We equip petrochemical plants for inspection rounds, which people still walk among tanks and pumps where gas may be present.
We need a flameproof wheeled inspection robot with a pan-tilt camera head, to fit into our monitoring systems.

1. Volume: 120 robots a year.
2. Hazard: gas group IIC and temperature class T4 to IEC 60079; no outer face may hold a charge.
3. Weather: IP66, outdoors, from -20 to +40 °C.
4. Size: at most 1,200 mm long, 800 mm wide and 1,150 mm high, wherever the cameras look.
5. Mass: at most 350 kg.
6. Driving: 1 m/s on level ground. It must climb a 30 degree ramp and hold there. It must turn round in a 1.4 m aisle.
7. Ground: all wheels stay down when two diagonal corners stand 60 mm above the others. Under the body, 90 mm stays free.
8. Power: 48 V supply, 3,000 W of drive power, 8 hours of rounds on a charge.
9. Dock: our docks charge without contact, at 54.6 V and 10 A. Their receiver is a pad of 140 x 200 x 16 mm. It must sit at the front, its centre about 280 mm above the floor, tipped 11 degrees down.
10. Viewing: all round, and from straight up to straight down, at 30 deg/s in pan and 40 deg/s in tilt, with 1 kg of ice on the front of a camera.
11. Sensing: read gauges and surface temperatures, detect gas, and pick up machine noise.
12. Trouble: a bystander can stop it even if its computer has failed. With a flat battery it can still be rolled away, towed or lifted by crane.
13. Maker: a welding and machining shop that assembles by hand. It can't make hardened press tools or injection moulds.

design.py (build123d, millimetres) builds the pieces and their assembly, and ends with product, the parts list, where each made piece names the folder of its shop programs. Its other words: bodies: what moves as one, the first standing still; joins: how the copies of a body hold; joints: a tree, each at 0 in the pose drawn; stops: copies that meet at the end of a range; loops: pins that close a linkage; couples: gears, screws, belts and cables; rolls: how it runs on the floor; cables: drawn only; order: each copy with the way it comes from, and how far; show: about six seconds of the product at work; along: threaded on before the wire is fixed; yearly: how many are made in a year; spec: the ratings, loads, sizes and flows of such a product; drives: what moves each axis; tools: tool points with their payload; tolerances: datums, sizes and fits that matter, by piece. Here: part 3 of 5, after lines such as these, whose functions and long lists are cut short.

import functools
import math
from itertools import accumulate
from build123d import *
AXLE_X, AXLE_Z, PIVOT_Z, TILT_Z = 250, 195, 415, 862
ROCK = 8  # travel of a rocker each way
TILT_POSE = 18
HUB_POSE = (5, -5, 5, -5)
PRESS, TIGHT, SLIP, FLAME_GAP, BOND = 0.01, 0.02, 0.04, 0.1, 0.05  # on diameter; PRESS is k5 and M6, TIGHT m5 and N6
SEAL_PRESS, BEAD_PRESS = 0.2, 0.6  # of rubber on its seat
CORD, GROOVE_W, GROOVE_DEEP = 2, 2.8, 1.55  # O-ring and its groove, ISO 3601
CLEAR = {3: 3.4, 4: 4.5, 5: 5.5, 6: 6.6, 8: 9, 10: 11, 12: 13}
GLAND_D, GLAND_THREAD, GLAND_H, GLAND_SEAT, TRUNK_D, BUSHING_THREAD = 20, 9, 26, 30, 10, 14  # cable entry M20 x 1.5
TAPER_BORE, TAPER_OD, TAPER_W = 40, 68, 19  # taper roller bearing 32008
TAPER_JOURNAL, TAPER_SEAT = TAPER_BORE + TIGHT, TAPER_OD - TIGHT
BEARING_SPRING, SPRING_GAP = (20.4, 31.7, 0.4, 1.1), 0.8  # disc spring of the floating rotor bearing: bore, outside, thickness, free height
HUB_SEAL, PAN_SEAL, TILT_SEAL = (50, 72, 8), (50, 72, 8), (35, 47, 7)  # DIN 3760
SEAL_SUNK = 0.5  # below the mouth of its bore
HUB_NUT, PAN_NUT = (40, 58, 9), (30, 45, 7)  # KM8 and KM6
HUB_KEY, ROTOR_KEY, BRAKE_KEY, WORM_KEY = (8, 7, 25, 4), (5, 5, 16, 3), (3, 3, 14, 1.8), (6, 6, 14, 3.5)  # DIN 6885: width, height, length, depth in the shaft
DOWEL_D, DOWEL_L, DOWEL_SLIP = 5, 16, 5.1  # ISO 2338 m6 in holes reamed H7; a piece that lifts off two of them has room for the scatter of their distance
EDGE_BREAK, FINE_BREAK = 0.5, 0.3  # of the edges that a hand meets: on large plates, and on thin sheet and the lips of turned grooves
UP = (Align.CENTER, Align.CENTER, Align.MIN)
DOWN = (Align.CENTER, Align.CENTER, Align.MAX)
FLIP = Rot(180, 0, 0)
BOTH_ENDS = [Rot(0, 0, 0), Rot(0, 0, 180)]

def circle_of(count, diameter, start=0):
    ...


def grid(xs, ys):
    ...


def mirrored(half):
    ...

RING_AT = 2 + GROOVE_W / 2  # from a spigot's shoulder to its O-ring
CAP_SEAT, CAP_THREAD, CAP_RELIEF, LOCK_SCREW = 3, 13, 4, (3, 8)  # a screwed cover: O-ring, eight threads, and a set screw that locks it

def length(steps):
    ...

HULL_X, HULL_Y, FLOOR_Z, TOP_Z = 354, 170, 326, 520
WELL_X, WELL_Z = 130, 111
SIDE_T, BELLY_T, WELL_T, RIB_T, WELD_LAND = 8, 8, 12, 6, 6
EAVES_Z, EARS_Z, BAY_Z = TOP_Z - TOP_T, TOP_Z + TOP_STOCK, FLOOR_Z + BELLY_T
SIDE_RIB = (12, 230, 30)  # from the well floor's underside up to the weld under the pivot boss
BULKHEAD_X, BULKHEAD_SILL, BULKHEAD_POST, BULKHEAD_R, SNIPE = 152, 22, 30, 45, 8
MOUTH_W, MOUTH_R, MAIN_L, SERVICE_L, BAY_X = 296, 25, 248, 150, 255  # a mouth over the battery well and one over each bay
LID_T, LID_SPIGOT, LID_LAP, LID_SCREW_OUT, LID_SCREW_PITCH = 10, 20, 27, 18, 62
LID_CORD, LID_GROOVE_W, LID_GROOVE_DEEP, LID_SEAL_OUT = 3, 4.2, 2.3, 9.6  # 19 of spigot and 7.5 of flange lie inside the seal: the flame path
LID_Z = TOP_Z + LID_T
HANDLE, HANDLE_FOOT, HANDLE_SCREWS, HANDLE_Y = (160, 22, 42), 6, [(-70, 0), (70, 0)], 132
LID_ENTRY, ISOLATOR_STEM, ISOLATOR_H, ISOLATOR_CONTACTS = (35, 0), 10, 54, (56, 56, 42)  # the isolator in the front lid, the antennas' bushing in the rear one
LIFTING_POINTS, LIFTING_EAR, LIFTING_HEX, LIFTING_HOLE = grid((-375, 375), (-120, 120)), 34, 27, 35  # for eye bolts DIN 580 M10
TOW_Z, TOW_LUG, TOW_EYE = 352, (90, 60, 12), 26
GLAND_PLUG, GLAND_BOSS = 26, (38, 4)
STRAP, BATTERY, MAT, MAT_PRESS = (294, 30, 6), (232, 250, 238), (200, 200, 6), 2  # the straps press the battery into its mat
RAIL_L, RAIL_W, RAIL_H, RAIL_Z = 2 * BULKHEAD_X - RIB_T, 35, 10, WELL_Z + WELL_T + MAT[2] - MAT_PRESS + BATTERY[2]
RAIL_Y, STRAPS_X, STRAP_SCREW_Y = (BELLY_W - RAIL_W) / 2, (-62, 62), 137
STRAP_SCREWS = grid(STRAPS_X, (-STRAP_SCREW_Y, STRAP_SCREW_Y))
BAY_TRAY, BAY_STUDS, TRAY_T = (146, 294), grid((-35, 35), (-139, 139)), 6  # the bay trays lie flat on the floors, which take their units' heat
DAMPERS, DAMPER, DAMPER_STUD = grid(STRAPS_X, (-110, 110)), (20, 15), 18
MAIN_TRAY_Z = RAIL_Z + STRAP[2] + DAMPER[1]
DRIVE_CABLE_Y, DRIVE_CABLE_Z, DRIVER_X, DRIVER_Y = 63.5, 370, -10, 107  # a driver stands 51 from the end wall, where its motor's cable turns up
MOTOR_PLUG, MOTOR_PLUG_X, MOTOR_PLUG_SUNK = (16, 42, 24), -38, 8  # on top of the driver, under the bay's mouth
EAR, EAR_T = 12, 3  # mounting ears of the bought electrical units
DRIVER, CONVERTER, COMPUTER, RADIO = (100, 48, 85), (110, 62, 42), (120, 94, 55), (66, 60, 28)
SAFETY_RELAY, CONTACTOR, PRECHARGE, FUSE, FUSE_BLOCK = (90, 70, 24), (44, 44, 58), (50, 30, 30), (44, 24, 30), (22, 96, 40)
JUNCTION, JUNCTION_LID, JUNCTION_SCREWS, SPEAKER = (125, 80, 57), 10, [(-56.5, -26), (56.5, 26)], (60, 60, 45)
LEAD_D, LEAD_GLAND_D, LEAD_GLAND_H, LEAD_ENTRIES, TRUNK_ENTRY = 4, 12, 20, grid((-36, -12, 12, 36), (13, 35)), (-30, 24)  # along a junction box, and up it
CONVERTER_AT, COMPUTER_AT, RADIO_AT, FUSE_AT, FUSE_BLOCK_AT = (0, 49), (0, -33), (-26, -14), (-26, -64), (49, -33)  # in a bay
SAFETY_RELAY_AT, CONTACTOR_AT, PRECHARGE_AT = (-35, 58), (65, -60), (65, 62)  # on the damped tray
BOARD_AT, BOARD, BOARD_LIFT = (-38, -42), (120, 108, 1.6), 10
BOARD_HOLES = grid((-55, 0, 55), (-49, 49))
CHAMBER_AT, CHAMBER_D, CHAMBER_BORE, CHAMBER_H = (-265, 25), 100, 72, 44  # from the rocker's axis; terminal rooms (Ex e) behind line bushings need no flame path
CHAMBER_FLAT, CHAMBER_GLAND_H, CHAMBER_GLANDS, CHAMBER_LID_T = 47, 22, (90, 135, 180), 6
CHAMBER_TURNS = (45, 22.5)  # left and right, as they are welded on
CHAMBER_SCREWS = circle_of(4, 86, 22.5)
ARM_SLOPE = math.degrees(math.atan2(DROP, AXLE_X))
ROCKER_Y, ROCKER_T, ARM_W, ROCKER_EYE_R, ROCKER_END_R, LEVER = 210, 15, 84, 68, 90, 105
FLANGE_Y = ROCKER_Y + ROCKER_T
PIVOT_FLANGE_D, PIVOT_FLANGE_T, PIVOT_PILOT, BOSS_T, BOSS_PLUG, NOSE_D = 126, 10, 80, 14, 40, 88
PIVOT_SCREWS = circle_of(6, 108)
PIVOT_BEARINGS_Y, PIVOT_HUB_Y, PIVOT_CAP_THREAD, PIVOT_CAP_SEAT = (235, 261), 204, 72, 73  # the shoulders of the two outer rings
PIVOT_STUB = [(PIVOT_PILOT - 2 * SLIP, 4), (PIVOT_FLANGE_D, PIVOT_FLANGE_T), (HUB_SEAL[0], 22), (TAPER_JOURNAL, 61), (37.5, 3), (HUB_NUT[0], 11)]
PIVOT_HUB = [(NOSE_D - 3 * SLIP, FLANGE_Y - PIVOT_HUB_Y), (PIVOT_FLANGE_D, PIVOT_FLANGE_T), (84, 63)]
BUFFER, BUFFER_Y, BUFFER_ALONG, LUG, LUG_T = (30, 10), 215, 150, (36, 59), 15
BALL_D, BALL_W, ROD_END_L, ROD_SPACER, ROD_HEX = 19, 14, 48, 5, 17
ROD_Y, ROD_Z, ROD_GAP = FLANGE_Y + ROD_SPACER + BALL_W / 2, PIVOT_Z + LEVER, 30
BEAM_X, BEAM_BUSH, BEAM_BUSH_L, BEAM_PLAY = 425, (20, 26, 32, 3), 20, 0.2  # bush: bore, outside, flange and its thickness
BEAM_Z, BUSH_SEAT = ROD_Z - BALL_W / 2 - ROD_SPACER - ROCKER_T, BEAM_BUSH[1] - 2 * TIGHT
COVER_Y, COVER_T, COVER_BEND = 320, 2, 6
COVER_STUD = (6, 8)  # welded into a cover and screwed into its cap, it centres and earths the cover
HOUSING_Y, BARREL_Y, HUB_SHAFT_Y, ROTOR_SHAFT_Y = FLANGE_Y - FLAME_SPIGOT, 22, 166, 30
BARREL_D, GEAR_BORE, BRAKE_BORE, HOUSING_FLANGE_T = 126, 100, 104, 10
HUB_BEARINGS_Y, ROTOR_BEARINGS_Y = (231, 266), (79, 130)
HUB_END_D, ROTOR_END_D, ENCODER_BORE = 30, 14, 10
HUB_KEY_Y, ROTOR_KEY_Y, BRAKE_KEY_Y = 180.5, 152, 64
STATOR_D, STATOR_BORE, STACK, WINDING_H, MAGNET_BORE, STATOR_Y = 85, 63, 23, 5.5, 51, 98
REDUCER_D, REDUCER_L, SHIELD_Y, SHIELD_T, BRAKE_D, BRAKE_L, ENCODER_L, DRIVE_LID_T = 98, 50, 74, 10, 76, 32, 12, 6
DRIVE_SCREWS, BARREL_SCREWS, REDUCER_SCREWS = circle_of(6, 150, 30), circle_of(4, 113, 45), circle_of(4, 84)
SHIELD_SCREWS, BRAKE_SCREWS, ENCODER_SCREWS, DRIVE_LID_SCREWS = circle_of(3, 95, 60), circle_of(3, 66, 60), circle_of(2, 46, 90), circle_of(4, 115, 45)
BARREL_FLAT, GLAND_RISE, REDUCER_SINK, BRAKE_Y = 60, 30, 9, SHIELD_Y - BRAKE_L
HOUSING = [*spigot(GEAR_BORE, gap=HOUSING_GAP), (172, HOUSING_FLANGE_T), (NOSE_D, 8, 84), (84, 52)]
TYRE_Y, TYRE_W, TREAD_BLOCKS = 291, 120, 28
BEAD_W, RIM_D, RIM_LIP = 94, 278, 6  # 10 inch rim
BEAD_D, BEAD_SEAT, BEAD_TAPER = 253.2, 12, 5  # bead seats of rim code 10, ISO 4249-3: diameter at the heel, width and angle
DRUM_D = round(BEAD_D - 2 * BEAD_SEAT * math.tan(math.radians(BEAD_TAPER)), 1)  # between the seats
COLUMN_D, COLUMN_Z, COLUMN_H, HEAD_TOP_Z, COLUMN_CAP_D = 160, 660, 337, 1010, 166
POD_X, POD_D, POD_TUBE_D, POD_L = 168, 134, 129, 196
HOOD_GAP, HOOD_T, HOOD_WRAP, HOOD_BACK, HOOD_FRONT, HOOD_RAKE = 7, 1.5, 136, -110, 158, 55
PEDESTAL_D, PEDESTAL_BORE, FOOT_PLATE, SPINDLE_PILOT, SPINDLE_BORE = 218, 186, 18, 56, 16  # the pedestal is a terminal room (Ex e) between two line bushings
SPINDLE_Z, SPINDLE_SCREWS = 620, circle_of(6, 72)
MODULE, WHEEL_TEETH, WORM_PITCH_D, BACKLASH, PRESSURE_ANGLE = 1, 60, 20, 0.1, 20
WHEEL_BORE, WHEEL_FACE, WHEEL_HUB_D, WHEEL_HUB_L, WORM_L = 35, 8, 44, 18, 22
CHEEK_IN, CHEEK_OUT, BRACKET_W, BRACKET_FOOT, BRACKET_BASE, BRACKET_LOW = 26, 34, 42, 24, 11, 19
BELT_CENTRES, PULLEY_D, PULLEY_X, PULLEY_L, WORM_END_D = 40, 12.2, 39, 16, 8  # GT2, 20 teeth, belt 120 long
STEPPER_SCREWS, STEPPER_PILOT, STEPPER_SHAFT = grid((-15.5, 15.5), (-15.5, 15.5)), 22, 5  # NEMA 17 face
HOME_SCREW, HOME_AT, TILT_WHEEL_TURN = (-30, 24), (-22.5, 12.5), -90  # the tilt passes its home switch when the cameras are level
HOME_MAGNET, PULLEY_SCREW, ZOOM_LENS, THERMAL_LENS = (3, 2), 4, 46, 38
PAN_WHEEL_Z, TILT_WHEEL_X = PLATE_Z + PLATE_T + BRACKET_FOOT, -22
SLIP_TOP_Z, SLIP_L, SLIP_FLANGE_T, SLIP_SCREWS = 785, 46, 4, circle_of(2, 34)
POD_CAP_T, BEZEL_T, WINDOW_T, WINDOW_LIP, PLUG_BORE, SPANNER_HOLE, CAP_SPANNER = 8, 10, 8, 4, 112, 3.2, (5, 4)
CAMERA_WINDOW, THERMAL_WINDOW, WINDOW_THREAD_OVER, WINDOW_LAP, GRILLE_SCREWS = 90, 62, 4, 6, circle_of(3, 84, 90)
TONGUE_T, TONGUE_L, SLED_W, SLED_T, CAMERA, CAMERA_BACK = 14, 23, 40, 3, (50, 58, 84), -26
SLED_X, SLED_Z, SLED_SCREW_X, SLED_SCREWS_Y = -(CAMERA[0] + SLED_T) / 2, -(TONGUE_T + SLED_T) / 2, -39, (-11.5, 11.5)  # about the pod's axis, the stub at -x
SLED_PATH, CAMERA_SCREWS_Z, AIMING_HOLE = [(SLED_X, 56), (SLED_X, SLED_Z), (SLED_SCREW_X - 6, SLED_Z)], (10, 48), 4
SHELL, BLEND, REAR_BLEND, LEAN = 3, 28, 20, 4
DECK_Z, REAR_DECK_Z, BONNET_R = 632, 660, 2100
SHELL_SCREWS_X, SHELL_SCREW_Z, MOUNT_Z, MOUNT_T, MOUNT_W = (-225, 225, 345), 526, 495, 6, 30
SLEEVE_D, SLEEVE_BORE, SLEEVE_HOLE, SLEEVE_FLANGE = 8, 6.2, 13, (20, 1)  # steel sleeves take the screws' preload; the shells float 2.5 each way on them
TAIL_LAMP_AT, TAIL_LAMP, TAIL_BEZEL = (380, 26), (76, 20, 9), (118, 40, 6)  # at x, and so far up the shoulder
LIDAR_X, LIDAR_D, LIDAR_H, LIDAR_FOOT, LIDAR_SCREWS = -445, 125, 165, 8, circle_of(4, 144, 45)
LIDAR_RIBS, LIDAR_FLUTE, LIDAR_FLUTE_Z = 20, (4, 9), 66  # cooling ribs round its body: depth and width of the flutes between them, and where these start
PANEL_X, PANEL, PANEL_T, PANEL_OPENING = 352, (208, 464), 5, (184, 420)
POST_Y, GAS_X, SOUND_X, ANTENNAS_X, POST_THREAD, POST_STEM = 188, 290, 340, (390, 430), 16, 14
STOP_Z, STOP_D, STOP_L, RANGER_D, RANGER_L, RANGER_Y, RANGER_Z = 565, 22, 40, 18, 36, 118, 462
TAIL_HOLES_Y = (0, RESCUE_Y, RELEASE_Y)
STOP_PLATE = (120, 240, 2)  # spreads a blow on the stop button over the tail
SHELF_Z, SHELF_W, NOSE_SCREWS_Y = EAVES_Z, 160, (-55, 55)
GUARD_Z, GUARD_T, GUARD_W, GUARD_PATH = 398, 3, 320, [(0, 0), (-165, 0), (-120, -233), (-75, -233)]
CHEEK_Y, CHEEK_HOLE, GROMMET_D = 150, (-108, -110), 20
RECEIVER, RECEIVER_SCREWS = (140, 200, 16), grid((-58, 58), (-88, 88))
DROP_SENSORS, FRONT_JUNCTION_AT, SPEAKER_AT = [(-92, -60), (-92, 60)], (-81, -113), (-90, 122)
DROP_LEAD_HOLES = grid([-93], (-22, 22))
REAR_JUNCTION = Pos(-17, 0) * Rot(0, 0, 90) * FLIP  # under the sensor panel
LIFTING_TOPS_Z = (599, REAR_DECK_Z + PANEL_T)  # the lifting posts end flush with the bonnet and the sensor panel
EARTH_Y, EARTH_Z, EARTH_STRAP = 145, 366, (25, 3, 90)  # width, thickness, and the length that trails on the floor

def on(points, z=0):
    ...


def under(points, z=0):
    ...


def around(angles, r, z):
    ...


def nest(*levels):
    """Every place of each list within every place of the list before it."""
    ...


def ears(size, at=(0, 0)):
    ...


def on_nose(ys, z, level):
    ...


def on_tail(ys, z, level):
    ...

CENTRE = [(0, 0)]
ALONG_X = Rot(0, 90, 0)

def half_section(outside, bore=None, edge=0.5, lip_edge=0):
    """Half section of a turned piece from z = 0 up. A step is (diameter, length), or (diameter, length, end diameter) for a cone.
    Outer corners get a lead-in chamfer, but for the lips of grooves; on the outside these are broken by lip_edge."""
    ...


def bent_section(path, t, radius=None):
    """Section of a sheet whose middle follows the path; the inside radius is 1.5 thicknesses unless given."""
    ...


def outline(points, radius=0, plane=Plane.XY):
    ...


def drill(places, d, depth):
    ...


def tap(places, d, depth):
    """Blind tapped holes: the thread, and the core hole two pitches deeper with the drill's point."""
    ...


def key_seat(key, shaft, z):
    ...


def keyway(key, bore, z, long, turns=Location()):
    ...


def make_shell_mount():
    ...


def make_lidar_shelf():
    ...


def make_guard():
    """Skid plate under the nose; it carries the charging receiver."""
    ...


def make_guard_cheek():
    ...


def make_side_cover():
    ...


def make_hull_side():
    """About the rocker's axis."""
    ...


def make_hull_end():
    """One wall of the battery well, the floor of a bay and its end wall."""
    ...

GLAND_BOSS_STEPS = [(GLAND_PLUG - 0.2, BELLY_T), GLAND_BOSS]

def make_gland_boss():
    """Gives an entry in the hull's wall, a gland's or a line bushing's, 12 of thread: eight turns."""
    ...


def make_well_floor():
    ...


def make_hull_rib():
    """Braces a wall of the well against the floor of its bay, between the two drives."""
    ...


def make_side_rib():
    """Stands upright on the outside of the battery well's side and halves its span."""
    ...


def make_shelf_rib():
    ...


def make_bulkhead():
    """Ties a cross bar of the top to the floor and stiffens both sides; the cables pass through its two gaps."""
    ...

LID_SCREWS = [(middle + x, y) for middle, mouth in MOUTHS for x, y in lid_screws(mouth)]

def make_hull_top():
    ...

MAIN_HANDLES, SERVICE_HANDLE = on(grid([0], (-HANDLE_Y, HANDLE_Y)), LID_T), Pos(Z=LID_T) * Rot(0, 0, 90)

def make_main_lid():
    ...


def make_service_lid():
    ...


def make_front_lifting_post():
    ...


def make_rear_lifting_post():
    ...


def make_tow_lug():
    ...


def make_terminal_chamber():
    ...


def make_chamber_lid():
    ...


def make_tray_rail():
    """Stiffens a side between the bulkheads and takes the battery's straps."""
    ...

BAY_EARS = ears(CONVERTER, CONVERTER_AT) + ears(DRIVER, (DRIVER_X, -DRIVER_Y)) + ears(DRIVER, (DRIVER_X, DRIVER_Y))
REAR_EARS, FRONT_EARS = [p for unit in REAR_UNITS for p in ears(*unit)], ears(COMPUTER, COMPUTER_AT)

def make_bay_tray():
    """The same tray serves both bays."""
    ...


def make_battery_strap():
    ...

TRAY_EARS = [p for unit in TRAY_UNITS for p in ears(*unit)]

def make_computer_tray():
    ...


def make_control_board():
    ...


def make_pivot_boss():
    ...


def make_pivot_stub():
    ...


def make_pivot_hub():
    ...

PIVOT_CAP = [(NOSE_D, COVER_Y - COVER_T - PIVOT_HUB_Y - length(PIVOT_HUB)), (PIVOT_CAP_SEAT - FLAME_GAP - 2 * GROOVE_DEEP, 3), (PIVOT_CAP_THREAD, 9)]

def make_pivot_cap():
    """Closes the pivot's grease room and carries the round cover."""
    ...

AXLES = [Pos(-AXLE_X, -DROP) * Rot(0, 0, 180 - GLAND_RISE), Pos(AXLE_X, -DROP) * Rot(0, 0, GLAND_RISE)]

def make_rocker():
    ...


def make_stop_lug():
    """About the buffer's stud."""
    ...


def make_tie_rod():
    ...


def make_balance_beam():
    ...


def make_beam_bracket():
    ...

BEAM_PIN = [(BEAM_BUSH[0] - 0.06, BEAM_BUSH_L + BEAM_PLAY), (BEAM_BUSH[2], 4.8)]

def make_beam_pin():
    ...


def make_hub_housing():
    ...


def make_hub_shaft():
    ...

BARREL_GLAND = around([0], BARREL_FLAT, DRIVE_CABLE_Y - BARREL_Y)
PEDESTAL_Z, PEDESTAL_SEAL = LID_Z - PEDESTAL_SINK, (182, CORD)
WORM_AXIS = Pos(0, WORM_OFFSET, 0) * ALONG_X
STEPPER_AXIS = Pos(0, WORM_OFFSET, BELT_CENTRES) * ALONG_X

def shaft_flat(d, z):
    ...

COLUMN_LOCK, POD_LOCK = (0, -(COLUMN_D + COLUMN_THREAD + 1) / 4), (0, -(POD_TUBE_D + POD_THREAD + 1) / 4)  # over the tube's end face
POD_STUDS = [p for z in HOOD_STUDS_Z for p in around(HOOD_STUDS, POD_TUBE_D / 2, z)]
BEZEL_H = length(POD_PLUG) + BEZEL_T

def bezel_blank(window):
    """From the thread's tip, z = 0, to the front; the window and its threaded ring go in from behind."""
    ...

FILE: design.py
def make_camera_bezel():
    return bezel_blank(CAMERA_WINDOW)


def make_thermal_bezel():
    with BuildPart() as bezel:
        add(bezel_blank(THERMAL_WINDOW))
        tap(on(GRILLE_SCREWS, BEZEL_H), 3, 6)
    return bezel.part


def window_ring(window):
    with BuildPart(mode=Mode.PRIVATE) as ring:
        revolve(half_section([(window + WINDOW_THREAD_OVER, WINDOW_T)], [(window - 2 * WINDOW_LAP, WINDOW_T)], 0.8), Axis.Z)
        drill(under(circle_of(2, window - 5)), SPANNER_HOLE, 4)
    return ring.part


def make_camera_window_ring():
    return window_ring(CAMERA_WINDOW)


def make_thermal_window_ring():
    return window_ring(THERMAL_WINDOW)


def make_window_grille():
    with BuildPart() as grille:
        with BuildSketch():
            Circle(48)
            Circle(THERMAL_WINDOW / 2 - 5, mode=Mode.SUBTRACT)
            with GridLocations(17, 0, 2, 1):
                Rectangle(2, THERMAL_WINDOW)
            with GridLocations(0, 17, 1, 2):
                Rectangle(THERMAL_WINDOW, 2)
        extrude(amount=HOOD_T)
        drill(under(GRILLE_SCREWS), CLEAR[3], HOOD_T)
    return grille.part


SLED_SCREWS = under(grid([SLED_SCREW_X], SLED_SCREWS_Y), SLED_Z - SLED_T / 2)
CAMERA_SCREWS = [p for z in CAMERA_SCREWS_Z for p in around([180], CAMERA[0] / 2, z)]


def make_camera_sled():
    with BuildPart() as sled:
        extrude(bent_section(SLED_PATH, SLED_T), SLED_W / 2, both=True)
        drill(SLED_SCREWS, CLEAR[4], SLED_T)
        for seat, hole in zip(CAMERA_SCREWS, (CLEAR[3], AIMING_HOLE)):
            drill([seat * FLIP], hole, SLED_T)
    return sled.part


HOOD_R = POD_TUBE_D / 2 + HOOD_GAP


def make_sun_hood():
    """Rolled sheet round the pod's axis; its visor is raked back at both corners."""
    sheet = Face.extrude(Edge.make_circle(HOOD_R, Plane.XY.offset(HOOD_BACK), 90 - HOOD_WRAP / 2, 90 + HOOD_WRAP / 2), (0, 0, HOOD_FRONT - HOOD_BACK))
    sheet = max(sheet.split(Plane((0, HOOD_RAKE, HOOD_FRONT), z_dir=(0, 1, -1))), key=lambda face: face.area)
    with BuildPart() as hood:
        thicken(sheet, HOOD_T, normal_override=(0, 1, 0))
        chamfer([e for e in hood.edges() if e.length > 2 * HOOD_T], FINE_BREAK)
        drill(nest(POD_STUDS, FLIP), CLEAR[4], 2 * HOOD_GAP)
    return hood.part


# ================================================================ bought parts
def turned(outside, bore=None, z=0, edge=0.3):
    with BuildPart(mode=Mode.PRIVATE) as part:
        revolve(half_section(outside, bore, edge).moved(Pos(Z=z)), Axis.Z)
    return part.part


def hexagon(across, z, high, mode=Mode.ADD):
    extrude(outline(circle_of(6, across / math.cos(math.radians(30))), plane=Plane.XY.offset(z)), high, mode=mode)


@functools.cache
def make_cap_screw(d, long):
    """ISO 4762."""
    head, key = {3: (5.5, 2.5), 4: (7, 3), 5: (8.5, 4), 6: (10, 5), 8: (13, 6), 10: (16, 8)}[d]
    with BuildPart() as screw:
        add(turned([(d, long), (head, d)], z=-long, edge=0))
        hexagon(key, d, -0.55 * d, Mode.SUBTRACT)
    return screw.part


@functools.cache
def make_button_screw(d, long):
    """ISO 7380."""
    head, key = {3: (5.7, 2), 4: (7.6, 2.5), 5: (9.5, 3), 6: (10.5, 4), 10: (17.5, 6)}[d]
    with BuildPart() as screw:
        add(turned([(d, long), (head, 0.22 * d, 0.9 * head), (0.9 * head, 0.33 * d, 0.48 * head)], z=-long, edge=0))
        hexagon(key, 0.55 * d, -0.35 * d, Mode.SUBTRACT)
    return screw.part


def make_countersunk_screw(long):
    """ISO 10642, M5."""
    with BuildPart() as screw:
        add(turned([(5, long - 3.1), (5, 3.1, 11.2)], z=-long, edge=0))
        hexagon(3, 0, -2.2, Mode.SUBTRACT)
    return screw.part


def make_set_screw(d, long):
    """ISO 4026."""
    with BuildPart() as screw:
        add(turned([(0.8 * d, 0.1 * d, d), (d, long - 0.1 * d)], z=-long, edge=0))
        hexagon(d / 2, 0, -0.4 * d, Mode.SUBTRACT)
    return screw.part


def make_hex_bolt(long):
    """ISO 4017, M12."""
    with BuildPart() as bolt:
        Cylinder(6, long, align=DOWN)
        hexagon(18, 0, 7.5)
    return bolt.part


def make_weld_standoff():
    return turned([(8, HOOD_GAP)], [(0, 1), (4, HOOD_GAP - 1)], edge=0)


def make_dowel():
    return turned([(DOWEL_D, DOWEL_L)], edge=0.5)


def make_handle():
    long, wide, high = HANDLE
    with BuildPart() as handle:
        with BuildSketch(Plane.XZ) as bridge:
            Rectangle(long, high, align=(Align.CENTER, Align.MIN))
            fillet(bridge.vertices().group_by(Axis.Y)[-1], 22)
            RectangleRounded(long - 44, 2 * (high - 9), 12, mode=Mode.SUBTRACT)
        extrude(amount=wide / 2, both=True)
        drill(under(HANDLE_SCREWS), CLEAR[6], HANDLE_FOOT)
        drill(under(HANDLE_SCREWS, HANDLE_FOOT), 11, high)
    return handle.part


def make_nut(d, across, high):
    with BuildPart() as nut:
        hexagon(across, 0, high)
        drill(under(CENTRE), d, high)
    return nut.part


def make_insert_nut(d):
    """ISO 10511, with its nylon ring."""
    across, high, collar = {4: (7, 3.2, 1.8), 5: (8, 4.7, 1.5), 6: (10, 5.2, 1.8)}[d]
    with BuildPart() as nut:
        add(make_nut(d, across, high))
        add(turned([(0.94 * across, collar, 0.8 * across)], [(d, collar)], high, 0))
    return nut.part


WASHER = {5: (5.3, 10, 1), 6: (6.4, 12, 1.6), 12: (13, 24, 2.5)}  # ISO 7089: bore, outside, thickness


def make_washer(d):
    bore, outside, thick = WASHER[d]
    return turned([(outside, thick)], [(bore, thick)], edge=0)


def make_lock_nut(d, outside, high):
    """DIN 981; its narrow face, at z = 0, bears on the inner ring."""
    with BuildPart() as nut:
        add(turned([(outside - 8, 2, outside), (outside, high - 2)], [(d, high)]))
        with PolarLocations(outside / 2, 4, 45):
            Box(5, 6, high, align=UP, mode=Mode.SUBTRACT)
    return nut.part


def make_standoff(d, across, high, stud):
    with BuildPart() as standoff:
        hexagon(across, 0, high)
        Cylinder(d / 2, stud, align=DOWN)
        drill(on(CENTRE, high), d, 2.4 * d)
    return standoff.part


def make_sleeve(long):
    return turned([(SLEEVE_D, long), SLEEVE_FLANGE], [(SLEEVE_BORE, long + SLEEVE_FLANGE[1])], -long, 0)


def make_grommet():
    """The sheet lies under z = 0."""
    return turned([(GROMMET_D + 5, 2), (GROMMET_D, GUARD_T), (GROMMET_D + 5, 2)], [(GROMMET_D - 5, GUARD_T + 4)], -GUARD_T - 2, 0.6)


@functools.cache
def make_key(key):
    with BuildPart(mode=Mode.PRIVATE) as part:
        with BuildSketch():
            SlotOverall(key[2], key[0])
        extrude(amount=key[1])
    return part.part


def make_circlip(groove, outside, thick):
    with BuildPart() as clip:
        add(turned([(outside, thick)], [(groove, thick)], edge=0))
        Box(outside, groove / 5, thick, align=(Align.MIN, Align.CENTER, Align.MIN), mode=Mode.SUBTRACT)
    return clip.part


def o_ring_bore(bore):
    return round(bore - FLAME_GAP - 2 * GROOVE_DEEP, 1)

def make_ring(inside, cord):
    with BuildPart() as ring:
        Torus((inside + cord) / 2, cord / 2)
    return ring.part


def make_o_ring(bore):
    return make_ring(o_ring_bore(bore), CORD)


def make_lid_seal(mouth):
    with BuildPart() as seal:
        with BuildSketch(mode=Mode.PRIVATE) as path:
            RectangleRounded(mouth + 2 * LID_SEAL_OUT, MOUTH_W + 2 * LID_SEAL_OUT, MOUTH_R + LID_SEAL_OUT)
        with BuildSketch(Plane.XZ):
            with Locations((mouth / 2 + LID_SEAL_OUT, 0)):
                Circle(LID_CORD / 2)
        sweep(path=path.wire())
    return seal.part


def make_lip_seal(d, outside, wide):
    """The air side is z = 0."""
    r, h = d / 2, (outside + SEAL_PRESS - d) / 2
    with BuildPart() as seal:
        revolve(outline([(r + a * h, b * wide) for a, b in ((0.15, 0), (1, 0), (1, 1), (0.75, 1), (0.75, 0.3), (0.35, 0.3), (0.35, 0.95), (0, 0.8), (0, 0.65), (0.15, 0.3))],
                        plane=Plane.XZ), Axis.Z)
    return seal.part


def make_inner_ring(d, outside, wide):
    rib = d + 0.28 * (outside - d)
    return turned([(rib, 0.3 * wide), (rib - 1.2, 0.4 * wide), (rib, 0.3 * wide)], [(d, wide)])


def make_outer_ring(d, outside, wide, flange=None):
    rib = outside - 0.28 * (outside - d)
    steps = [flange, (outside, wide - flange[1])] if flange else [(outside, wide)]
    return turned(steps, [(rib, 0.3 * wide + 0.03), (d + 0.28 * (outside - d) - 1.12, 0.4 * wide - 0.06), (rib, 0.3 * wide + 0.03)])


def make_bearing_spring():
    """At its free height; the rim, at z = 0, bears on the outer ring."""
    bore, outside, thick, high = BEARING_SPRING
    with BuildPart() as spring:
        revolve(outline([(outside / 2, 0), (outside / 2, thick), (bore / 2, high), (bore / 2, high - thick)], plane=Plane.XZ), Axis.Z)
    return spring.part


def make_taper_cup():
    """Its back is z = 0."""
    return turned([(TAPER_OD, 14.5)], [(56.5, 14.5, 63.5)], edge=1)


def make_taper_cone():
    """Its back is z = 19."""
    return turned([(47, 2.9), (57.84, 11.6, 63.44), (63.44, 1.5, 54), (54, 3)], [(TAPER_BORE, TAPER_W)], edge=1)


def make_stator():
    with BuildPart() as stator:
        add(turned([(STATOR_D, STACK)], [(STATOR_BORE, STACK)], edge=0))
        with PolarLocations(STATOR_BORE / 2, 18):
            Box(2.4, 1.2, STACK, align=UP, mode=Mode.SUBTRACT)
        for z in (-WINDING_H, STACK):
            add(turned([(80.6, WINDING_H)], [(66, WINDING_H)], z, 1.5))
    return stator.part


def make_magnet_rotor():
    return turned([(STATOR_BORE - 1.2, STACK + 4)], [(MAGNET_BORE, STACK + 4)], -2, 0.5)


def make_reducer_case():
    """The ring gear; the input face is z = 0."""
    with BuildPart() as case:
        add(turned([(REDUCER_D, REDUCER_L), (TAPER_SEAT - SLIP, 3)], [(24.1, 4), (66, 38), (50.1, 11)], edge=0.8))
        drill(under(REDUCER_SCREWS), CLEAR[6], REDUCER_L)
        drill(under(REDUCER_SCREWS), 11, REDUCER_SINK)
    return case.part


def make_reducer_sun():
    """With the first stage's planets."""
    with BuildPart() as sun:
        add(turned([(24, 4.1), (64, 15.7)], [(ROTOR_END_D, 19.8)]))
        keyway(ROTOR_KEY, ROTOR_END_D, 0, 20)
    return sun.part


def make_reducer_carrier():
    with BuildPart() as carrier:
        add(turned([(64, 21.9), (50, 8.1)], [(HUB_END_D, 30)], 20))
        keyway(HUB_KEY, HUB_END_D, 20, 30, BOTH_ENDS)
    return carrier.part


def make_brake_body():
    """Coil, springs and armature, from its back, z = 0, to the end shield."""
    with BuildPart() as brake:
        add(turned([(BRAKE_D, 19), (70, 1), (BRAKE_D, BRAKE_L - 20)], [(22, BRAKE_L - 7.2), (58, 7.2)], edge=0.8))
        drill(under(BRAKE_SCREWS), CLEAR[4], BRAKE_L)
        drill(under(ENCODER_SCREWS), 3, 8)
    return brake.part


def make_brake_disc():
    with BuildPart() as disc:
        add(turned([(20, 11.9), (56, 7)], [(ENCODER_BORE, 18.9)], BRAKE_L - 19))
        keyway(BRAKE_KEY, ENCODER_BORE, 0, BRAKE_L)
    return disc.part


def make_encoder_reader():
    with BuildPart() as reader:
        add(turned([(38, ENCODER_L - 3), (54, 3)], [(25, ENCODER_L)]))
        drill(under(ENCODER_SCREWS), CLEAR[3], ENCODER_L)
        with Locations((22, 0, 1)):
            Box(10, 14, 8, align=UP)
    return reader.part


def make_encoder_ring():
    return turned([(24, 10)], [(ENCODER_BORE, 10)], 1, 0.5)


def make_gland():
    with BuildPart() as gland:
        add(turned([(GLAND_D, GLAND_THREAD), (21, GLAND_H - 5), (21, 5, 14)], z=-GLAND_THREAD, edge=0))
        hexagon(24, 0, 5)
        hexagon(24, 9, 11)
        drill(on(CENTRE, GLAND_H), TRUNK_D + 0.4, GLAND_H + GLAND_THREAD)
    return gland.part


def make_lead_gland():
    with BuildPart() as gland:
        add(turned([(LEAD_GLAND_D, GLAND_THREAD - 1), (13, LEAD_GLAND_H - 4), (13, 4, 8)], z=1 - GLAND_THREAD, edge=0))
        hexagon(15, 0, 4)
        hexagon(15, 7, 8)
        drill(on(CENTRE, LEAD_GLAND_H), LEAD_D + 0.4, LEAD_GLAND_H + GLAND_THREAD)
    return gland.part


def make_stopping_plug():
    with BuildPart() as plug:
        Cylinder(LEAD_GLAND_D / 2, GLAND_THREAD - 1, align=DOWN)
        hexagon(15, 0, 4)
    return plug.part


LEAD_SEATS = [Pos(x, JUNCTION[1] / 2, z) * Rot(-90, 0, 0) for x, z in LEAD_ENTRIES]
TRUNK_SEAT, ENTRY_DEEP = Pos(TRUNK_ENTRY[0], -JUNCTION[1] / 2, TRUNK_ENTRY[1]) * Rot(90, 0, 0), GLAND_THREAD + 1


def make_junction_box():
    """An entry for the trunk on one side and one for each lead on the other; it is screwed down outside its lid's seal."""
    long, wide, high = JUNCTION
    with BuildPart() as box:
        for inset, z, tall in ((0, 0, high - JUNCTION_LID - 1), (1, 0, high), (0, high - JUNCTION_LID, JUNCTION_LID)):
            with BuildSketch(Plane.XY.offset(z)):
                RectangleRounded(long - 2 * inset, wide - 2 * inset, 5 - inset)
            extrude(amount=tall)
        drill(under(JUNCTION_SCREWS), CLEAR[4], EAR_T)
        drill(under(JUNCTION_SCREWS, EAR_T), 8, high)
        drill(LEAD_SEATS, LEAD_GLAND_D, ENTRY_DEEP)
        drill([TRUNK_SEAT], GLAND_D, ENTRY_DEEP)
    return box.part


def make_tyre():
    bead, lip, side, seat = (BEAD_D - BEAD_PRESS) / 2, RIM_D / 2 + 2, TYRE_W / 2, BEAD_W / 2
    with BuildPart() as tyre:
        with BuildSketch(Plane.XZ) as casing:
            Polygon(*mirrored([((DRUM_D - BEAD_PRESS) / 2, BEAD_SEAT - seat), (bead, -seat), (lip, -seat), (lip + 8, -side), (AXLE_Z, -side)]), align=None)
            fillet(casing.vertices().group_by(Axis.X)[-1], 32)
            fillet(casing.vertices().group_by(Axis.X)[3], 14)
            add(outline(mirrored([(bead - 30, BEAD_SEAT - seat), (lip + 4, BEAD_SEAT - seat), (lip + 20, 7 - side), (AXLE_Z - 13, 24 - side)]), 10), mode=Mode.SUBTRACT)
            with Locations((AXLE_Z, -16), (AXLE_Z, 16)):
                Rectangle(12, 7, mode=Mode.SUBTRACT)
        revolve(axis=Axis.Z)
        grooves = []
        for s in (-1, 1):  # staggered grooves from the middle over each shoulder
            groove = Solid.extrude(outline([(AXLE_Z - 5, 0), (AXLE_Z + 5, 0), (AXLE_Z + 5, s * (side + 3)), (AXLE_Z - 28, s * (side + 3)), (AXLE_Z - 22, s * (side - 7)),
                                            (AXLE_Z - 10, s * (side - 18)), (AXLE_Z - 5, s * (side - 32))], plane=Plane.XZ.offset(5)), (0, 10, 0))
            grooves += PolarLocations(0, TREAD_BLOCKS, s * 90 / TREAD_BLOCKS) * groove
        add(grooves, mode=Mode.SUBTRACT, clean=False)
    return tyre.part


def make_tyre_valve():
    """Angled, so that its mouth looks out of the wheel's open side."""
    with BuildPart() as valve:
        add(turned([(8, 6), (13, 4), (10, 14)], z=-6))
        with Locations(Pos(Z=12) * ALONG_X):
            Cylinder(7.7 / 2, 26, align=UP)
    return valve.part


def make_rod_end():
    with BuildPart() as eye:
        Cylinder(14, 10.5)
        with Locations(ALONG_X):
            Cylinder(5, ROD_END_L, align=UP)
        Sphere(BALL_D / 2 + 0.03, mode=Mode.SUBTRACT)
    return eye.part


def make_rod_end_ball():
    with BuildPart() as ball:
        Sphere(BALL_D / 2)
        Box(BALL_D + 1, BALL_D + 1, BALL_W, mode=Mode.INTERSECT)
        Hole(5)
    return ball.part


def make_beam_bush():
    """The flange stands on z = 0."""
    bore, outside, flange, thick = BEAM_BUSH
    return turned([(outside, BEAM_BUSH_L - thick), (flange, thick)], [(bore, BEAM_BUSH_L)], thick - BEAM_BUSH_L, 0.6)


def make_buffer():
    return turned([(6, LUG_T), BUFFER], z=-LUG_T)


def make_damper():
    return turned([(6, STRAP[2]), DAMPER, (6, DAMPER_STUD)], z=-STRAP[2], edge=0)


def make_stepper():
    """NEMA 17, 48 long, with its encoder at the back; the flange is z = 0."""
    with BuildPart() as stepper:
        Box(42, 42, 48, align=DOWN)
        chamfer(stepper.edges().filter_by(Axis.Z), 4.5)
        Cylinder(STEPPER_PILOT / 2, 2, align=UP)
        Cylinder(12, 60, align=DOWN)
        add(turned([(22.4, 30.2), (STEPPER_SHAFT + 0.1, 10.9)], z=-39.1, edge=0), mode=Mode.SUBTRACT)
        drill(on(STEPPER_SCREWS), 3, 4.5)
    return stepper.part


def make_stepper_rotor():
    with BuildPart() as rotor:
        add(turned([(22, 30), (STEPPER_SHAFT, 33)], z=-39))
        shaft_flat(STEPPER_SHAFT, 9)
    return rotor.part


def make_pulley(bore):
    with BuildPart() as pulley:
        add(turned([(16, 8), (PULLEY_D, 7), (16, 1)], [(bore, PULLEY_L)]))
        drill(around([0], 8, PULLEY_SCREW), 3, 8)
    return pulley.part


def make_belt():
    with BuildPart() as belt:
        with BuildSketch():
            SlotCenterToCenter(BELT_CENTRES, PULLEY_D + 1.6)
            SlotCenterToCenter(BELT_CENTRES, PULLEY_D, mode=Mode.SUBTRACT)
        extrude(amount=6)
    return belt.part


def make_home_switch():
    """About its screw; the Hall element hangs over the worm wheel's face."""
    tip = (HOME_AT[0] - HOME_SCREW[0], HOME_AT[1] - HOME_SCREW[1])
    with BuildPart() as switch:
        with BuildSketch():
            SlotCenterPoint((tip[0] / 2, tip[1] / 2), tip, 7)
        extrude(amount=3)
        with Locations(tip):
            Cylinder(2, BRACKET_LOW - WHEEL_FACE / 2 - 1, align=DOWN)
        drill(under(CENTRE), CLEAR[3], 3)
    return switch.part


def make_slip_ring_case():
    """Hangs from its flange, z = 0."""
    with BuildPart() as case:
        with BuildSketch():
            SlotOverall(44, 23)
        extrude(amount=-SLIP_FLANGE_T)
        add(turned([(22, 32)], [(12.1, 3), (16.1, 20.2), (0, 8.8)], -32))
        drill(on(SLIP_SCREWS), CLEAR[3], SLIP_FLANGE_T)
    return case.part


def make_slip_ring_hub():
    return turned([(SPINDLE_BORE - BOND, 12), (12, 5.1), (16, 20)], z=-SLIP_L)


def make_unit(size, fins=0):
    """A cased electrical unit with two mounting ears and a keyed socket on top at its +x end."""
    long, wide, high = size
    with BuildPart() as unit:
        Box(long, wide, high, align=UP)
        chamfer(unit.edges().filter_by(Axis.Z), 2)
        Box(long + 2 * EAR, wide - 6, EAR_T, align=UP)
        drill(under(ears(size)), CLEAR[4], EAR_T)
        if fins:
            with Locations((-22, 0, high)):
                with GridLocations(0, wide / (fins + 1), 1, fins):
                    Box(long, wide / (fins + 1) - 3, 16, mode=Mode.SUBTRACT)
        with Locations((long / 2 - 10, 0, high)):
            Box(14, wide - 8, 6, align=UP)
    return unit.part


MOTOR_SOCKET = Pos(MOTOR_PLUG_X, 0, DRIVER[2] - MOTOR_PLUG_SUNK)


def make_motor_plug():
    """Latching spring terminals for phases, screen, brake, encoder and thermistor; two cut corners key it."""
    with BuildPart(mode=Mode.PRIVATE) as plug:
        Box(*MOTOR_PLUG, align=UP)
        chamfer(plug.edges().filter_by(Axis.Z).group_by(Axis.X)[0], 3)
    return plug.part


def make_driver():
    socket = make_motor_plug().moved(MOTOR_SOCKET)
    with BuildPart() as driver:
        add(make_unit(DRIVER, 5))
        with Locations(MOTOR_SOCKET):
            Box(MOTOR_PLUG[0] + 4, DRIVER[1], MOTOR_PLUG_SUNK, align=UP)
        add(socket, mode=Mode.SUBTRACT)
    return driver.part


def make_battery():
    with BuildPart() as battery:
        Box(*BATTERY, align=UP)
        fillet(battery.edges().filter_by(Axis.Z), 8)
        with Locations((BATTERY[0] / 2 - 20, -60, BATTERY[2])):
            Box(36, 40, 15, align=UP)  # socket
        with Locations(*on(grid([0], (-62, 62)), BATTERY[2])):  # two sunken handles
            Box(84, 110, 42, align=DOWN, mode=Mode.SUBTRACT)
            Box(20, 110, 12, align=DOWN)
    return battery.part


ISOLATOR_THREAD = LID_T + ISOLATOR_STEM


def make_isolator():
    with BuildPart() as isolator:
        add(turned([(GLAND_D, ISOLATOR_THREAD), (36, 16), (20, ISOLATOR_H - 16)], z=-ISOLATOR_THREAD))
        with Locations((0, 0, ISOLATOR_H)):
            Box(46, 9, 16, align=UP)
    return isolator.part


def make_isolator_contacts():
    with BuildPart() as contacts:
        Box(*ISOLATOR_CONTACTS, align=DOWN)
        chamfer(contacts.edges().filter_by(Axis.Z), 6)
        drill(on(CENTRE), GLAND_D, ISOLATOR_STEM + 2)
    return contacts.part


def make_bushing():
    with BuildPart() as bushing:
        add(turned([(GLAND_D, BUSHING_THREAD), (44, 10)], z=-BUSHING_THREAD))
        with Locations((0, 0, 10)):
            Box(14, 40, 20, align=UP)  # terminals
    return bushing.part


COAX_WAYS, COAX_H = circle_of(4, 11, 45), 22


def make_coax_bushing():
    with BuildPart() as bushing:
        add(turned([(GLAND_D, BUSHING_THREAD), (22, COAX_H)], z=-BUSHING_THREAD))
        hexagon(27, 0, 8)
    return bushing.part


def make_lidar():
    with BuildPart() as lidar:
        with BuildSketch():
            RectangleRounded(128, 128, 12)
        extrude(amount=LIDAR_FOOT)
        add(turned([(LIDAR_D, 102), (LIDAR_D, 8, 106), (100, 36), (106, LIDAR_H - 152), (106, 6, 94)], edge=1))
        with Locations((0, 0, LIDAR_FLUTE_Z)), PolarLocations(LIDAR_D / 2, LIDAR_RIBS):
            Box(2 * LIDAR_FLUTE[0], LIDAR_FLUTE[1], LIDAR_H, align=UP, mode=Mode.SUBTRACT)
        drill(under(LIDAR_SCREWS), CLEAR[6], LIDAR_FOOT)
    return lidar.part


def make_receiver():
    with BuildPart() as pad:
        with BuildSketch():
            RectangleRounded(*RECEIVER[:2], 12)
        extrude(amount=RECEIVER[2])
        chamfer(pad.edges().group_by(Axis.Z)[-1], 3)
        drill(under(RECEIVER_SCREWS), CLEAR[4], EAR_T)
        drill(under(RECEIVER_SCREWS, EAR_T), 9, RECEIVER[2])
    return pad.part


def make_camera(lens):
    """About the pod's axis, looking along z."""
    with BuildPart() as camera:
        with Locations((0, 0, CAMERA_BACK)):
            Box(*CAMERA, align=UP)
            chamfer(camera.edges().filter_by(Axis.Z), 6)
            Box(14, 8, 6, align=DOWN)  # a keyed socket, in reach of the pod's rear mouth
        add(turned([(lens, 26)], [(0, 23), (lens - 6, 3)], CAMERA_BACK + CAMERA[2]))
        drill(CAMERA_SCREWS, 3, 6)
    return camera.part


def make_post(steps):
    """A sensor or antenna on its M16 stem."""
    return turned([(POST_THREAD, POST_STEM), *steps], z=-POST_STEM, edge=1)


def make_contact_block():
    return turned([(40, STOP_L)], [(STOP_D, 15), (0, STOP_L - 15)])


def make_tail_lamp():
    with BuildPart() as lamp:
        with BuildSketch():
            RectangleRounded(*TAIL_LAMP[:2], 4.5)
        extrude(amount=TAIL_LAMP[2])
        chamfer(lamp.edges().group_by(Axis.Z)[-1], 2)
    return lamp.part


def make_earth_strap():
    """About its stud; it hangs down the hull's end and trails on the floor."""
    wide, thick, trail = EARTH_STRAP
    with BuildPart() as strap:
        extrude(bent_section([(-14, thick / 2), (EARTH_Z - thick / 2, thick / 2), (EARTH_Z - thick / 2, trail)], thick, 40), wide / 2, both=True)
        drill(under(CENTRE), CLEAR[6], thick)
    return strap.part


def make_battery_mat():
    with BuildPart() as mat:
        with BuildSketch():
            RectangleRounded(*MAT[:2], 8)
        extrude(amount=MAT[2])
    return mat.part


# ================================================================ frames of the sub-assemblies
SIDES = nest(BOTH_ENDS, Pos(Z=PIVOT_Z) * Rot(90, 0, 0))  # left and right; z runs outward from the middle plane
DRIVES = nest(SIDES, AXLES)
CORNERS = ("left front", "left rear", "right rear", "right front")
HUBS = [drive * Rot(0, 0, turn) for drive, turn in zip(DRIVES, HUB_POSE)]
CHAMBERS = nest(SIDES, Pos(*CHAMBER_AT, HULL_Y))
TURNED_CHAMBERS = [chamber * Rot(0, 0, turn) for chamber, turn in zip(CHAMBERS, CHAMBER_TURNS)]
SIDE_ENTRIES = nest(CHAMBERS, Pos(Z=GLAND_BOSS[1]))
HEAD_BUSHINGS = [Pos(Z=PEDESTAL_Z), Pos(Z=SPINDLE_Z) * FLIP]
SERVICE_LIDS = nest(BOTH_ENDS, Pos(BAY_X, 0, TOP_Z))  # rear and front
COAX_ENTRY, ISOLATOR = nest(SERVICE_LIDS, Pos(*LID_ENTRY, LID_T))
HANDLES = nest(SERVICE_LIDS, SERVICE_HANDLE) + nest(Pos(Z=TOP_Z), MAIN_HANDLES)
LID_SEAL = Pos(Z=LID_CORD / 2 - LID_GROOVE_DEEP)
CHAMBER_ENTRIES = nest(TURNED_CHAMBERS, around(CHAMBER_GLANDS, CHAMBER_FLAT, CHAMBER_GLAND_H))
HULL_ENTRIES = nest(BOTH_ENDS, [Pos(HULL_X + GLAND_BOSS[1], s * DRIVER_Y, DRIVE_CABLE_Z) * ALONG_X for s in (-1, 1)])
DRIVE_ENTRIES = nest(DRIVES, Pos(Z=BARREL_Y), BARREL_GLAND)
BUFFERS = nest(SIDES, [Rot(0, 0, s * (ROCK - ARM_SLOPE)) * Pos(s * BUFFER_ALONG, ARM_W / 2 + BUFFER[1], BUFFER_Y) * Rot(90, 0, 0) for s in (-1, 1)])
ROD_ENDS = [p for s in (-1, 1) for p in (Pos(0, s * ROD_Y, ROD_Z) * Rot(-90 * s, 0, 0), Pos(BEAM_X, s * ROD_Y, ROD_Z) * Rot(0, 0, 180))]
BEAM_SEAT = Pos(BEAM_X, 0, BEAM_Z - BEAM_BUSH[3])
BAYS = nest(BOTH_ENDS, Pos(BAY_X, 0, BAY_Z + TRAY_T))  # rear and front
DRIVERS = nest(BAYS, on(grid([DRIVER_X], (-DRIVER_Y, DRIVER_Y))))
TRAY = Pos(Z=MAIN_TRAY_Z + TRAY_T)
GUARD = Pos(-HULL_X, 0, GUARD_Z)
CHEEKS = nest(GUARD, on(grid([0], (-CHEEK_Y, CHEEK_Y))), Pos(Y=GUARD_T / 2) * Rot(90, 0, 0))
JUNCTIONS = [GUARD * Pos(*FRONT_JUNCTION_AT, GUARD_T / 2), Pos(PANEL_X, 0, REAR_DECK_Z) * REAR_JUNCTION]
(*FRONT_LEADS, SPARE_ENTRY), REAR_LEADS = (nest(box, LEAD_SEATS) for box in JUNCTIONS)
RANGERS = (on_nose((-RANGER_Y, RANGER_Y), RANGER_Z, -SHELL) + on_tail((-RANGER_Y, RANGER_Y), RANGER_Z, 0)
           + nest(GUARD, under(DROP_SENSORS, GUARD_PATH[-1][1] - GUARD_T / 2)))
PANEL_Z = REAR_DECK_Z + PANEL_T
EARTH = Pos(HULL_X, EARTH_Y, EARTH_Z) * ALONG_X
STOP_BACK, RESCUE_BACK, RELEASE_BACK = nest(on_tail(TAIL_HOLES_Y, STOP_Z, -SHELL - STOP_PLATE[2]), FLIP)
TILT = Pos(Z=TILT_Z) * Rot(TILT_POSE, 0, 0)
LINK = TILT * ALONG_X
TRUNNIONS, BOSSES = nest(TILT, BOTH_ENDS, ALONG_X), nest(Pos(Z=TILT_Z), BOTH_ENDS, ALONG_X)
WORM_WHEELS = [Pos(Z=PAN_WHEEL_Z), LINK * Pos(Z=TILT_WHEEL_X) * Rot(0, 0, TILT_WHEEL_TURN)]
WORM_DRIVES = [Pos(Z=PAN_WHEEL_Z), Location(Plane((TILT_WHEEL_X, 0, TILT_Z), (0, -1, 0), (1, 0, 0)))]
WORMS = [drive * WORM_AXIS * Rot(0, 0, WHEEL_TEETH * pose - 90) for drive, pose in zip(WORM_DRIVES, (0, TILT_POSE))]
STEPPERS = nest(WORM_DRIVES, STEPPER_AXIS, Rot(0, 0, -90))
PODS = nest(TILT, [Location(Plane((x, 0, 0), (-1, 0, 0), (0, 1, 0))) for x in (POD_X, -POD_X)])  # zoom camera, thermal camera
SLEDS = [PODS[0] * Rot(0, 0, 180), PODS[1]]
POD_LOCKS = under([POD_LOCK], -POD_L / 2 - LOCK_SCREW[1]) + on([POD_LOCK], POD_L / 2 + LOCK_SCREW[1])
COLUMN_TOP = Pos(Z=HEAD_TOP_Z) * FLIP
WINDOW_Z = POD_L / 2 + BEZEL_T - WINDOW_LIP - WINDOW_T


def at(piece, *levels):
    return [place * piece for place in nest(*levels)]


def back_to_back(inner, outer):
    return under(CENTRE, inner) + on(CENTRE, outer)


if __name__ == "__main__":
    assembly = Compound(children=[
        *at(make_hull_side(), SIDES, Pos(Z=HULL_Y - SIDE_T)),  # Hull side
        *at(make_hull_end(), BOTH_ENDS, Pos(HULL_X - BELLY_T / 2, 0, FLOOR_Z + BELLY_T / 2)),  # Hull end
        *at(make_gland_boss(), HULL_ENTRIES + SIDE_ENTRIES, Pos(Z=-length(GLAND_BOSS_STEPS))),  # Gland boss
        Pos(Z=WELL_Z) * make_well_floor(),  # Well floor-1
        Pos(Z=EAVES_Z) * make_hull_top(),  # Hull top-1
        *at(make_hull_rib(), BOTH_ENDS, Pos(WELL_X, RIB_T / 2, FLOOR_Z) * Rot(90, 0, 0)),  # Hull rib
        BOTH_ENDS[1] * Pos(HULL_X, RIB_T / 2, SHELF_Z - MOUNT_T) * Rot(90, 0, 0) * make_shelf_rib(),  # Shelf rib-1
        *at(make_bulkhead(), BOTH_ENDS, Pos(BULKHEAD_X - RIB_T / 2, 0, BAY_Z) * Plane.YZ.location),  # Bulkhead
        *at(make_tray_rail(), BOTH_ENDS[::-1], Pos(0, RAIL_Y, RAIL_Z)),  # Tray rail
        *at(turned([(6.5, 1), (5, 11)], edge=0), BAYS, on(BAY_STUDS, -TRAY_T)),  # Tray stud
        *at(make_side_rib(), SIDES, Pos(0, WELL_Z + SIDE_RIB[1] / 2 - PIVOT_Z, HULL_Y)),  # Side rib
        *at(make_pivot_boss(), SIDES, Pos(Z=HULL_Y - SIDE_T)),  # Pivot boss
        *at(make_stop_lug(), BUFFERS, Pos(Z=-LUG_T)),  # Stop lug
        *at(make_terminal_chamber(), TURNED_CHAMBERS),  # Terminal chamber
        *at(make_shell_mount(), on(grid(SHELL_SCREWS_X, [0]), MOUNT_Z), BOTH_ENDS, Rot(0, 0, -90) * Pos(X=HULL_Y)),  # Shell mount
        Pos(HULL_X, 0, TOW_Z) * make_tow_lug(),  # Tow lug-1
        BEAM_SEAT * Pos(Z=-ROCKER_T) * make_beam_bracket(),  # Beam bracket-1
        Pos(-HULL_X, 0, SHELF_Z - MOUNT_T / 2) * make_lidar_shelf(),  # Lidar shelf-1
        GUARD * make_guard(),  # Guard-1
        *at(make_guard_cheek(), CHEEKS),  # Guard cheek
        *at(make_grommet(), nest(GUARD, on(DROP_LEAD_HOLES, GUARD_T / 2)) + nest(CHEEKS[0], on([CHEEK_HOLE], GUARD_T))),  # Grommet
        EARTH * turned([(6, 12)], edge=0),  # Earth stud-1
        EARTH * make_earth_strap(),  # Earth strap-1
        EARTH * Pos(Z=EARTH_STRAP[1]) * make_washer(6),  # Earth washer-1
        EARTH * Pos(Z=EARTH_STRAP[1] + WASHER[6][2]) * make_insert_nut(6),  # Earth nut-1
        *at(make_front_lifting_post(), on(LIFTING_POINTS[:2], EARS_Z)),  # Front lifting post
        *at(make_rear_lifting_post(), on(LIFTING_POINTS[2:], EARS_Z)),  # Rear lifting post
        *at(make_hex_bolt(40), under(LIFTING_POINTS, EAVES_Z)),  # Lifting post bolt
        *at(make_button_screw(10, 12), on(LIFTING_POINTS[:2], LIFTING_TOPS_Z[0]) + on(LIFTING_POINTS[2:], LIFTING_TOPS_Z[1])),  # Blanking screw
        Pos(Z=TOP_Z) * make_main_lid(),  # Main lid-1
        *at(make_service_lid(), SERVICE_LIDS),  # Service lid
        Pos(Z=TOP_Z) * LID_SEAL * make_lid_seal(MAIN_L),  # Main lid seal-1
        *at(make_lid_seal(SERVICE_L), SERVICE_LIDS, LID_SEAL),  # Service lid seal
        *at(make_cap_screw(8, 20), on(LID_SCREWS, LID_Z)),  # Lid screw
        *at(make_handle(), HANDLES),  # Lid handle
        *at(make_cap_screw(6, 14), HANDLES, on(HANDLE_SCREWS, HANDLE_FOOT)),  # Handle screw
        *at(make_gland(), HULL_ENTRIES + CHAMBER_ENTRIES + DRIVE_ENTRIES),  # Cable gland
        *at(make_bushing(), SIDE_ENTRIES + HEAD_BUSHINGS),  # Line bushing
        COAX_ENTRY * make_coax_bushing(),  # Coaxial bushing-1
        *at(make_chamber_lid(), TURNED_CHAMBERS, under(CENTRE, CHAMBER_H + CHAMBER_LID_T)),  # Chamber lid
        *at(make_o_ring(CHAMBER_BORE), CHAMBERS, Pos(Z=CHAMBER_H - RING_AT)),  # Chamber ring
        *at(make_countersunk_screw(12), TURNED_CHAMBERS, on(CHAMBER_SCREWS, CHAMBER_H + CHAMBER_LID_T)),  # Chamber screw

        Pos(Z=WELL_Z + WELL_T) * make_battery_mat(),  # Battery mat-1
        Pos(Z=RAIL_Z - BATTERY[2]) * make_battery(),  # Battery-1
        *at(make_battery_strap(), on(grid(STRAPS_X, [0]), RAIL_Z), Rot(0, 0, 90)),  # Battery strap
        *at(make_bay_tray(), BAYS, Pos(Z=-TRAY_T)),  # Bay tray
        *at(make_nut(5, 8, 4.7), BAYS, on(BAY_STUDS)),  # Tray nut
        *at(make_cap_screw(6, 14), on(STRAP_SCREWS, RAIL_Z + STRAP[2])),  # Rail screw
        *at(make_driver(), DRIVERS),  # Servo driver
        *at(make_motor_plug(), DRIVERS, MOTOR_SOCKET),  # Motor plug
        BAYS[1] * Pos(*CONVERTER_AT) * make_unit(CONVERTER, 6),  # Converter 24 V-1
        BAYS[0] * Pos(*CONVERTER_AT) * make_unit(CONVERTER, 6),  # Converter 12 V-1
        BAYS[1] * Pos(*COMPUTER_AT) * make_unit(COMPUTER, 9),  # Computer-1
        BAYS[0] * Pos(*RADIO_AT) * make_unit(RADIO),  # Radio-1
        BAYS[0] * Pos(*FUSE_AT) * make_unit(FUSE),  # Main fuse-1
        BAYS[0] * Pos(*FUSE_BLOCK_AT) * make_unit(FUSE_BLOCK),  # Fuse block-1

        *at(make_cap_screw(4, 8), nest(BAYS[0], on(BAY_EARS + REAR_EARS, EAR_T)) + nest(BAYS[1], on(BAY_EARS + FRONT_EARS, EAR_T))),  # Bay unit screw
        *at(make_damper(), on(DAMPERS, RAIL_Z + STRAP[2])),  # Tray damper
        Pos(Z=MAIN_TRAY_Z) * make_computer_tray(),  # Computer tray-1
        *at(make_insert_nut(6), TRAY, on(DAMPERS)),  # Damper nut
        TRAY * Pos(*SAFETY_RELAY_AT) * make_unit(SAFETY_RELAY),  # Safety relay-1
        TRAY * Pos(*PRECHARGE_AT) * make_unit(PRECHARGE),  # Precharge relay-1
        TRAY * Pos(*CONTACTOR_AT) * make_unit(CONTACTOR),  # Contactor-1
        *at(make_cap_screw(4, 8), TRAY, on(TRAY_EARS, EAR_T)),  # Tray unit screw
        *at(make_standoff(3, 5.5, BOARD_LIFT, 6), TRAY * Pos(*BOARD_AT), on(BOARD_HOLES)),  # Board standoff
        TRAY * Pos(*BOARD_AT, BOARD_LIFT) * make_control_board(),  # Control board-1
        *at(make_cap_screw(3, 6), TRAY * Pos(*BOARD_AT), on(BOARD_HOLES, BOARD_LIFT + BOARD[2])),  # Board screw
        ISOLATOR * make_isolator(),  # Isolator-1
        ISOLATOR * Pos(Z=-LID_T) * make_isolator_contacts(),  # Isolator contacts-1

        *at(make_pivot_stub(), SIDES, Pos(Z=HULL_Y + BOSS_T - PIVOT_STUB[0][1])),  # Pivot stub
        *at(make_cap_screw(8, 20), SIDES, on(PIVOT_SCREWS, HULL_Y + BOSS_T + PIVOT_FLANGE_T)),  # Pivot stub screw
        *at(make_rocker(), SIDES, Pos(Z=ROCKER_Y)),  # Rocker
        *at(make_pivot_hub(), SIDES, Pos(Z=PIVOT_HUB_Y)),  # Pivot hub
        *at(make_cap_screw(8, 20), SIDES, on(PIVOT_SCREWS, FLANGE_Y + PIVOT_FLANGE_T)),  # Pivot hub screw
        *at(make_taper_cup(), SIDES, back_to_back(*PIVOT_BEARINGS_Y)),  # Pivot bearing outer ring
        *at(make_taper_cone(), SIDES, back_to_back(*PIVOT_BEARINGS_Y)),  # Pivot bearing inner ring
        *at(make_lip_seal(*HUB_SEAL), SIDES, Pos(Z=PIVOT_HUB_Y + SEAL_SUNK)),  # Pivot seal
        *at(make_lock_nut(*HUB_NUT), SIDES, Pos(Z=PIVOT_BEARINGS_Y[1] + TAPER_W)),  # Pivot nut
        *at(make_pivot_cap(), SIDES, under(CENTRE, COVER_Y - COVER_T)),  # Pivot cap
        *at(make_o_ring(PIVOT_CAP_SEAT), SIDES, Pos(Z=PIVOT_HUB_Y + length(PIVOT_HUB) - PIVOT_CAP[1][1] / 2)),  # Pivot cap ring
        *at(make_side_cover(), SIDES, under(CENTRE, COVER_Y - COVER_T / 2)),  # Side cover
        *at(turned([COVER_STUD], edge=0), SIDES, under(CENTRE, COVER_Y - COVER_T)),  # Cover stud
        *at(make_buffer(), BUFFERS),  # Buffer
        *at(make_rod_end(), ROD_ENDS),  # Rod end
        *at(make_rod_end_ball(), ROD_ENDS),  # Rod end ball
        *at(turned([(15, ROD_SPACER)], [(10.5, ROD_SPACER)]), ROD_ENDS, Pos(Z=-BALL_W / 2 - ROD_SPACER)),  # Rod end spacer
        *at(make_cap_screw(10, 30), ROD_ENDS, Pos(Z=BALL_W / 2)),  # Rod end screw
        *at(make_nut(10, 16, 5), ROD_ENDS, Pos(X=ROD_GAP) * ALONG_X * FLIP),  # Rod end nut
        *at(make_tie_rod(), on(grid([ROD_GAP], (-ROD_Y, ROD_Y)), ROD_Z), ALONG_X),  # Tie rod
        Pos(BEAM_X, 0, BEAM_Z) * make_balance_beam(),  # Balance beam-1
        Pos(BEAM_X, 0, BEAM_Z) * FLIP * make_beam_bush(),  # Beam bush-1
        BEAM_SEAT * make_beam_pin(),  # Beam pin-1
        BEAM_SEAT * Pos(Z=length(BEAM_PIN)) * make_cap_screw(10, 40),  # Beam screw-1

        *at(make_hub_housing(), DRIVES, Pos(Z=HOUSING_Y)),  # Hub housing
        *at(make_cap_screw(10, 25), DRIVES, on(DRIVE_SCREWS, FLANGE_Y + HOUSING_FLANGE_T)),  # Drive screw
        *at(make_taper_cup(), DRIVES, back_to_back(*HUB_BEARINGS_Y)),  # Hub bearing outer ring
        *at(make_taper_cone(), DRIVES, back_to_back(*HUB_BEARINGS_Y)),  # Hub bearing inner ring
        *at(make_lip_seal(*HUB_SEAL), DRIVES, under(CENTRE, HOUSING_Y + length(HOUSING) - SEAL_SUNK)),  # Hub seal
        *at(make_hub_shaft(), HUBS, Pos(Z=HUB_SHAFT_Y)),  # Hub shaft
        *at(make_lock_nut(*HUB_NUT), HUBS, under(CENTRE, HUB_BEARINGS_Y[0] - TAPER_W)),  # Hub nut
        *at(make_key(HUB_KEY), HUBS, BOTH_ENDS, key_seat(HUB_KEY, HUB_END_D, HUB_KEY_Y)),  # Hub key
        *at(make_reducer_case(), DRIVES, Pos(Z=HOUSING_Y - REDUCER_L)),  # Reducer case
        *at(make_reducer_sun(), DRIVES, Pos(Z=HOUSING_Y - REDUCER_L)),  # Reducer sun
        *at(make_reducer_carrier(), HUBS, Pos(Z=HOUSING_Y - REDUCER_L)),  # Reducer carrier
        *at(make_cap_screw(6, 50), DRIVES, under(REDUCER_SCREWS, HOUSING_Y - REDUCER_L + REDUCER_SINK)),  # Reducer screw
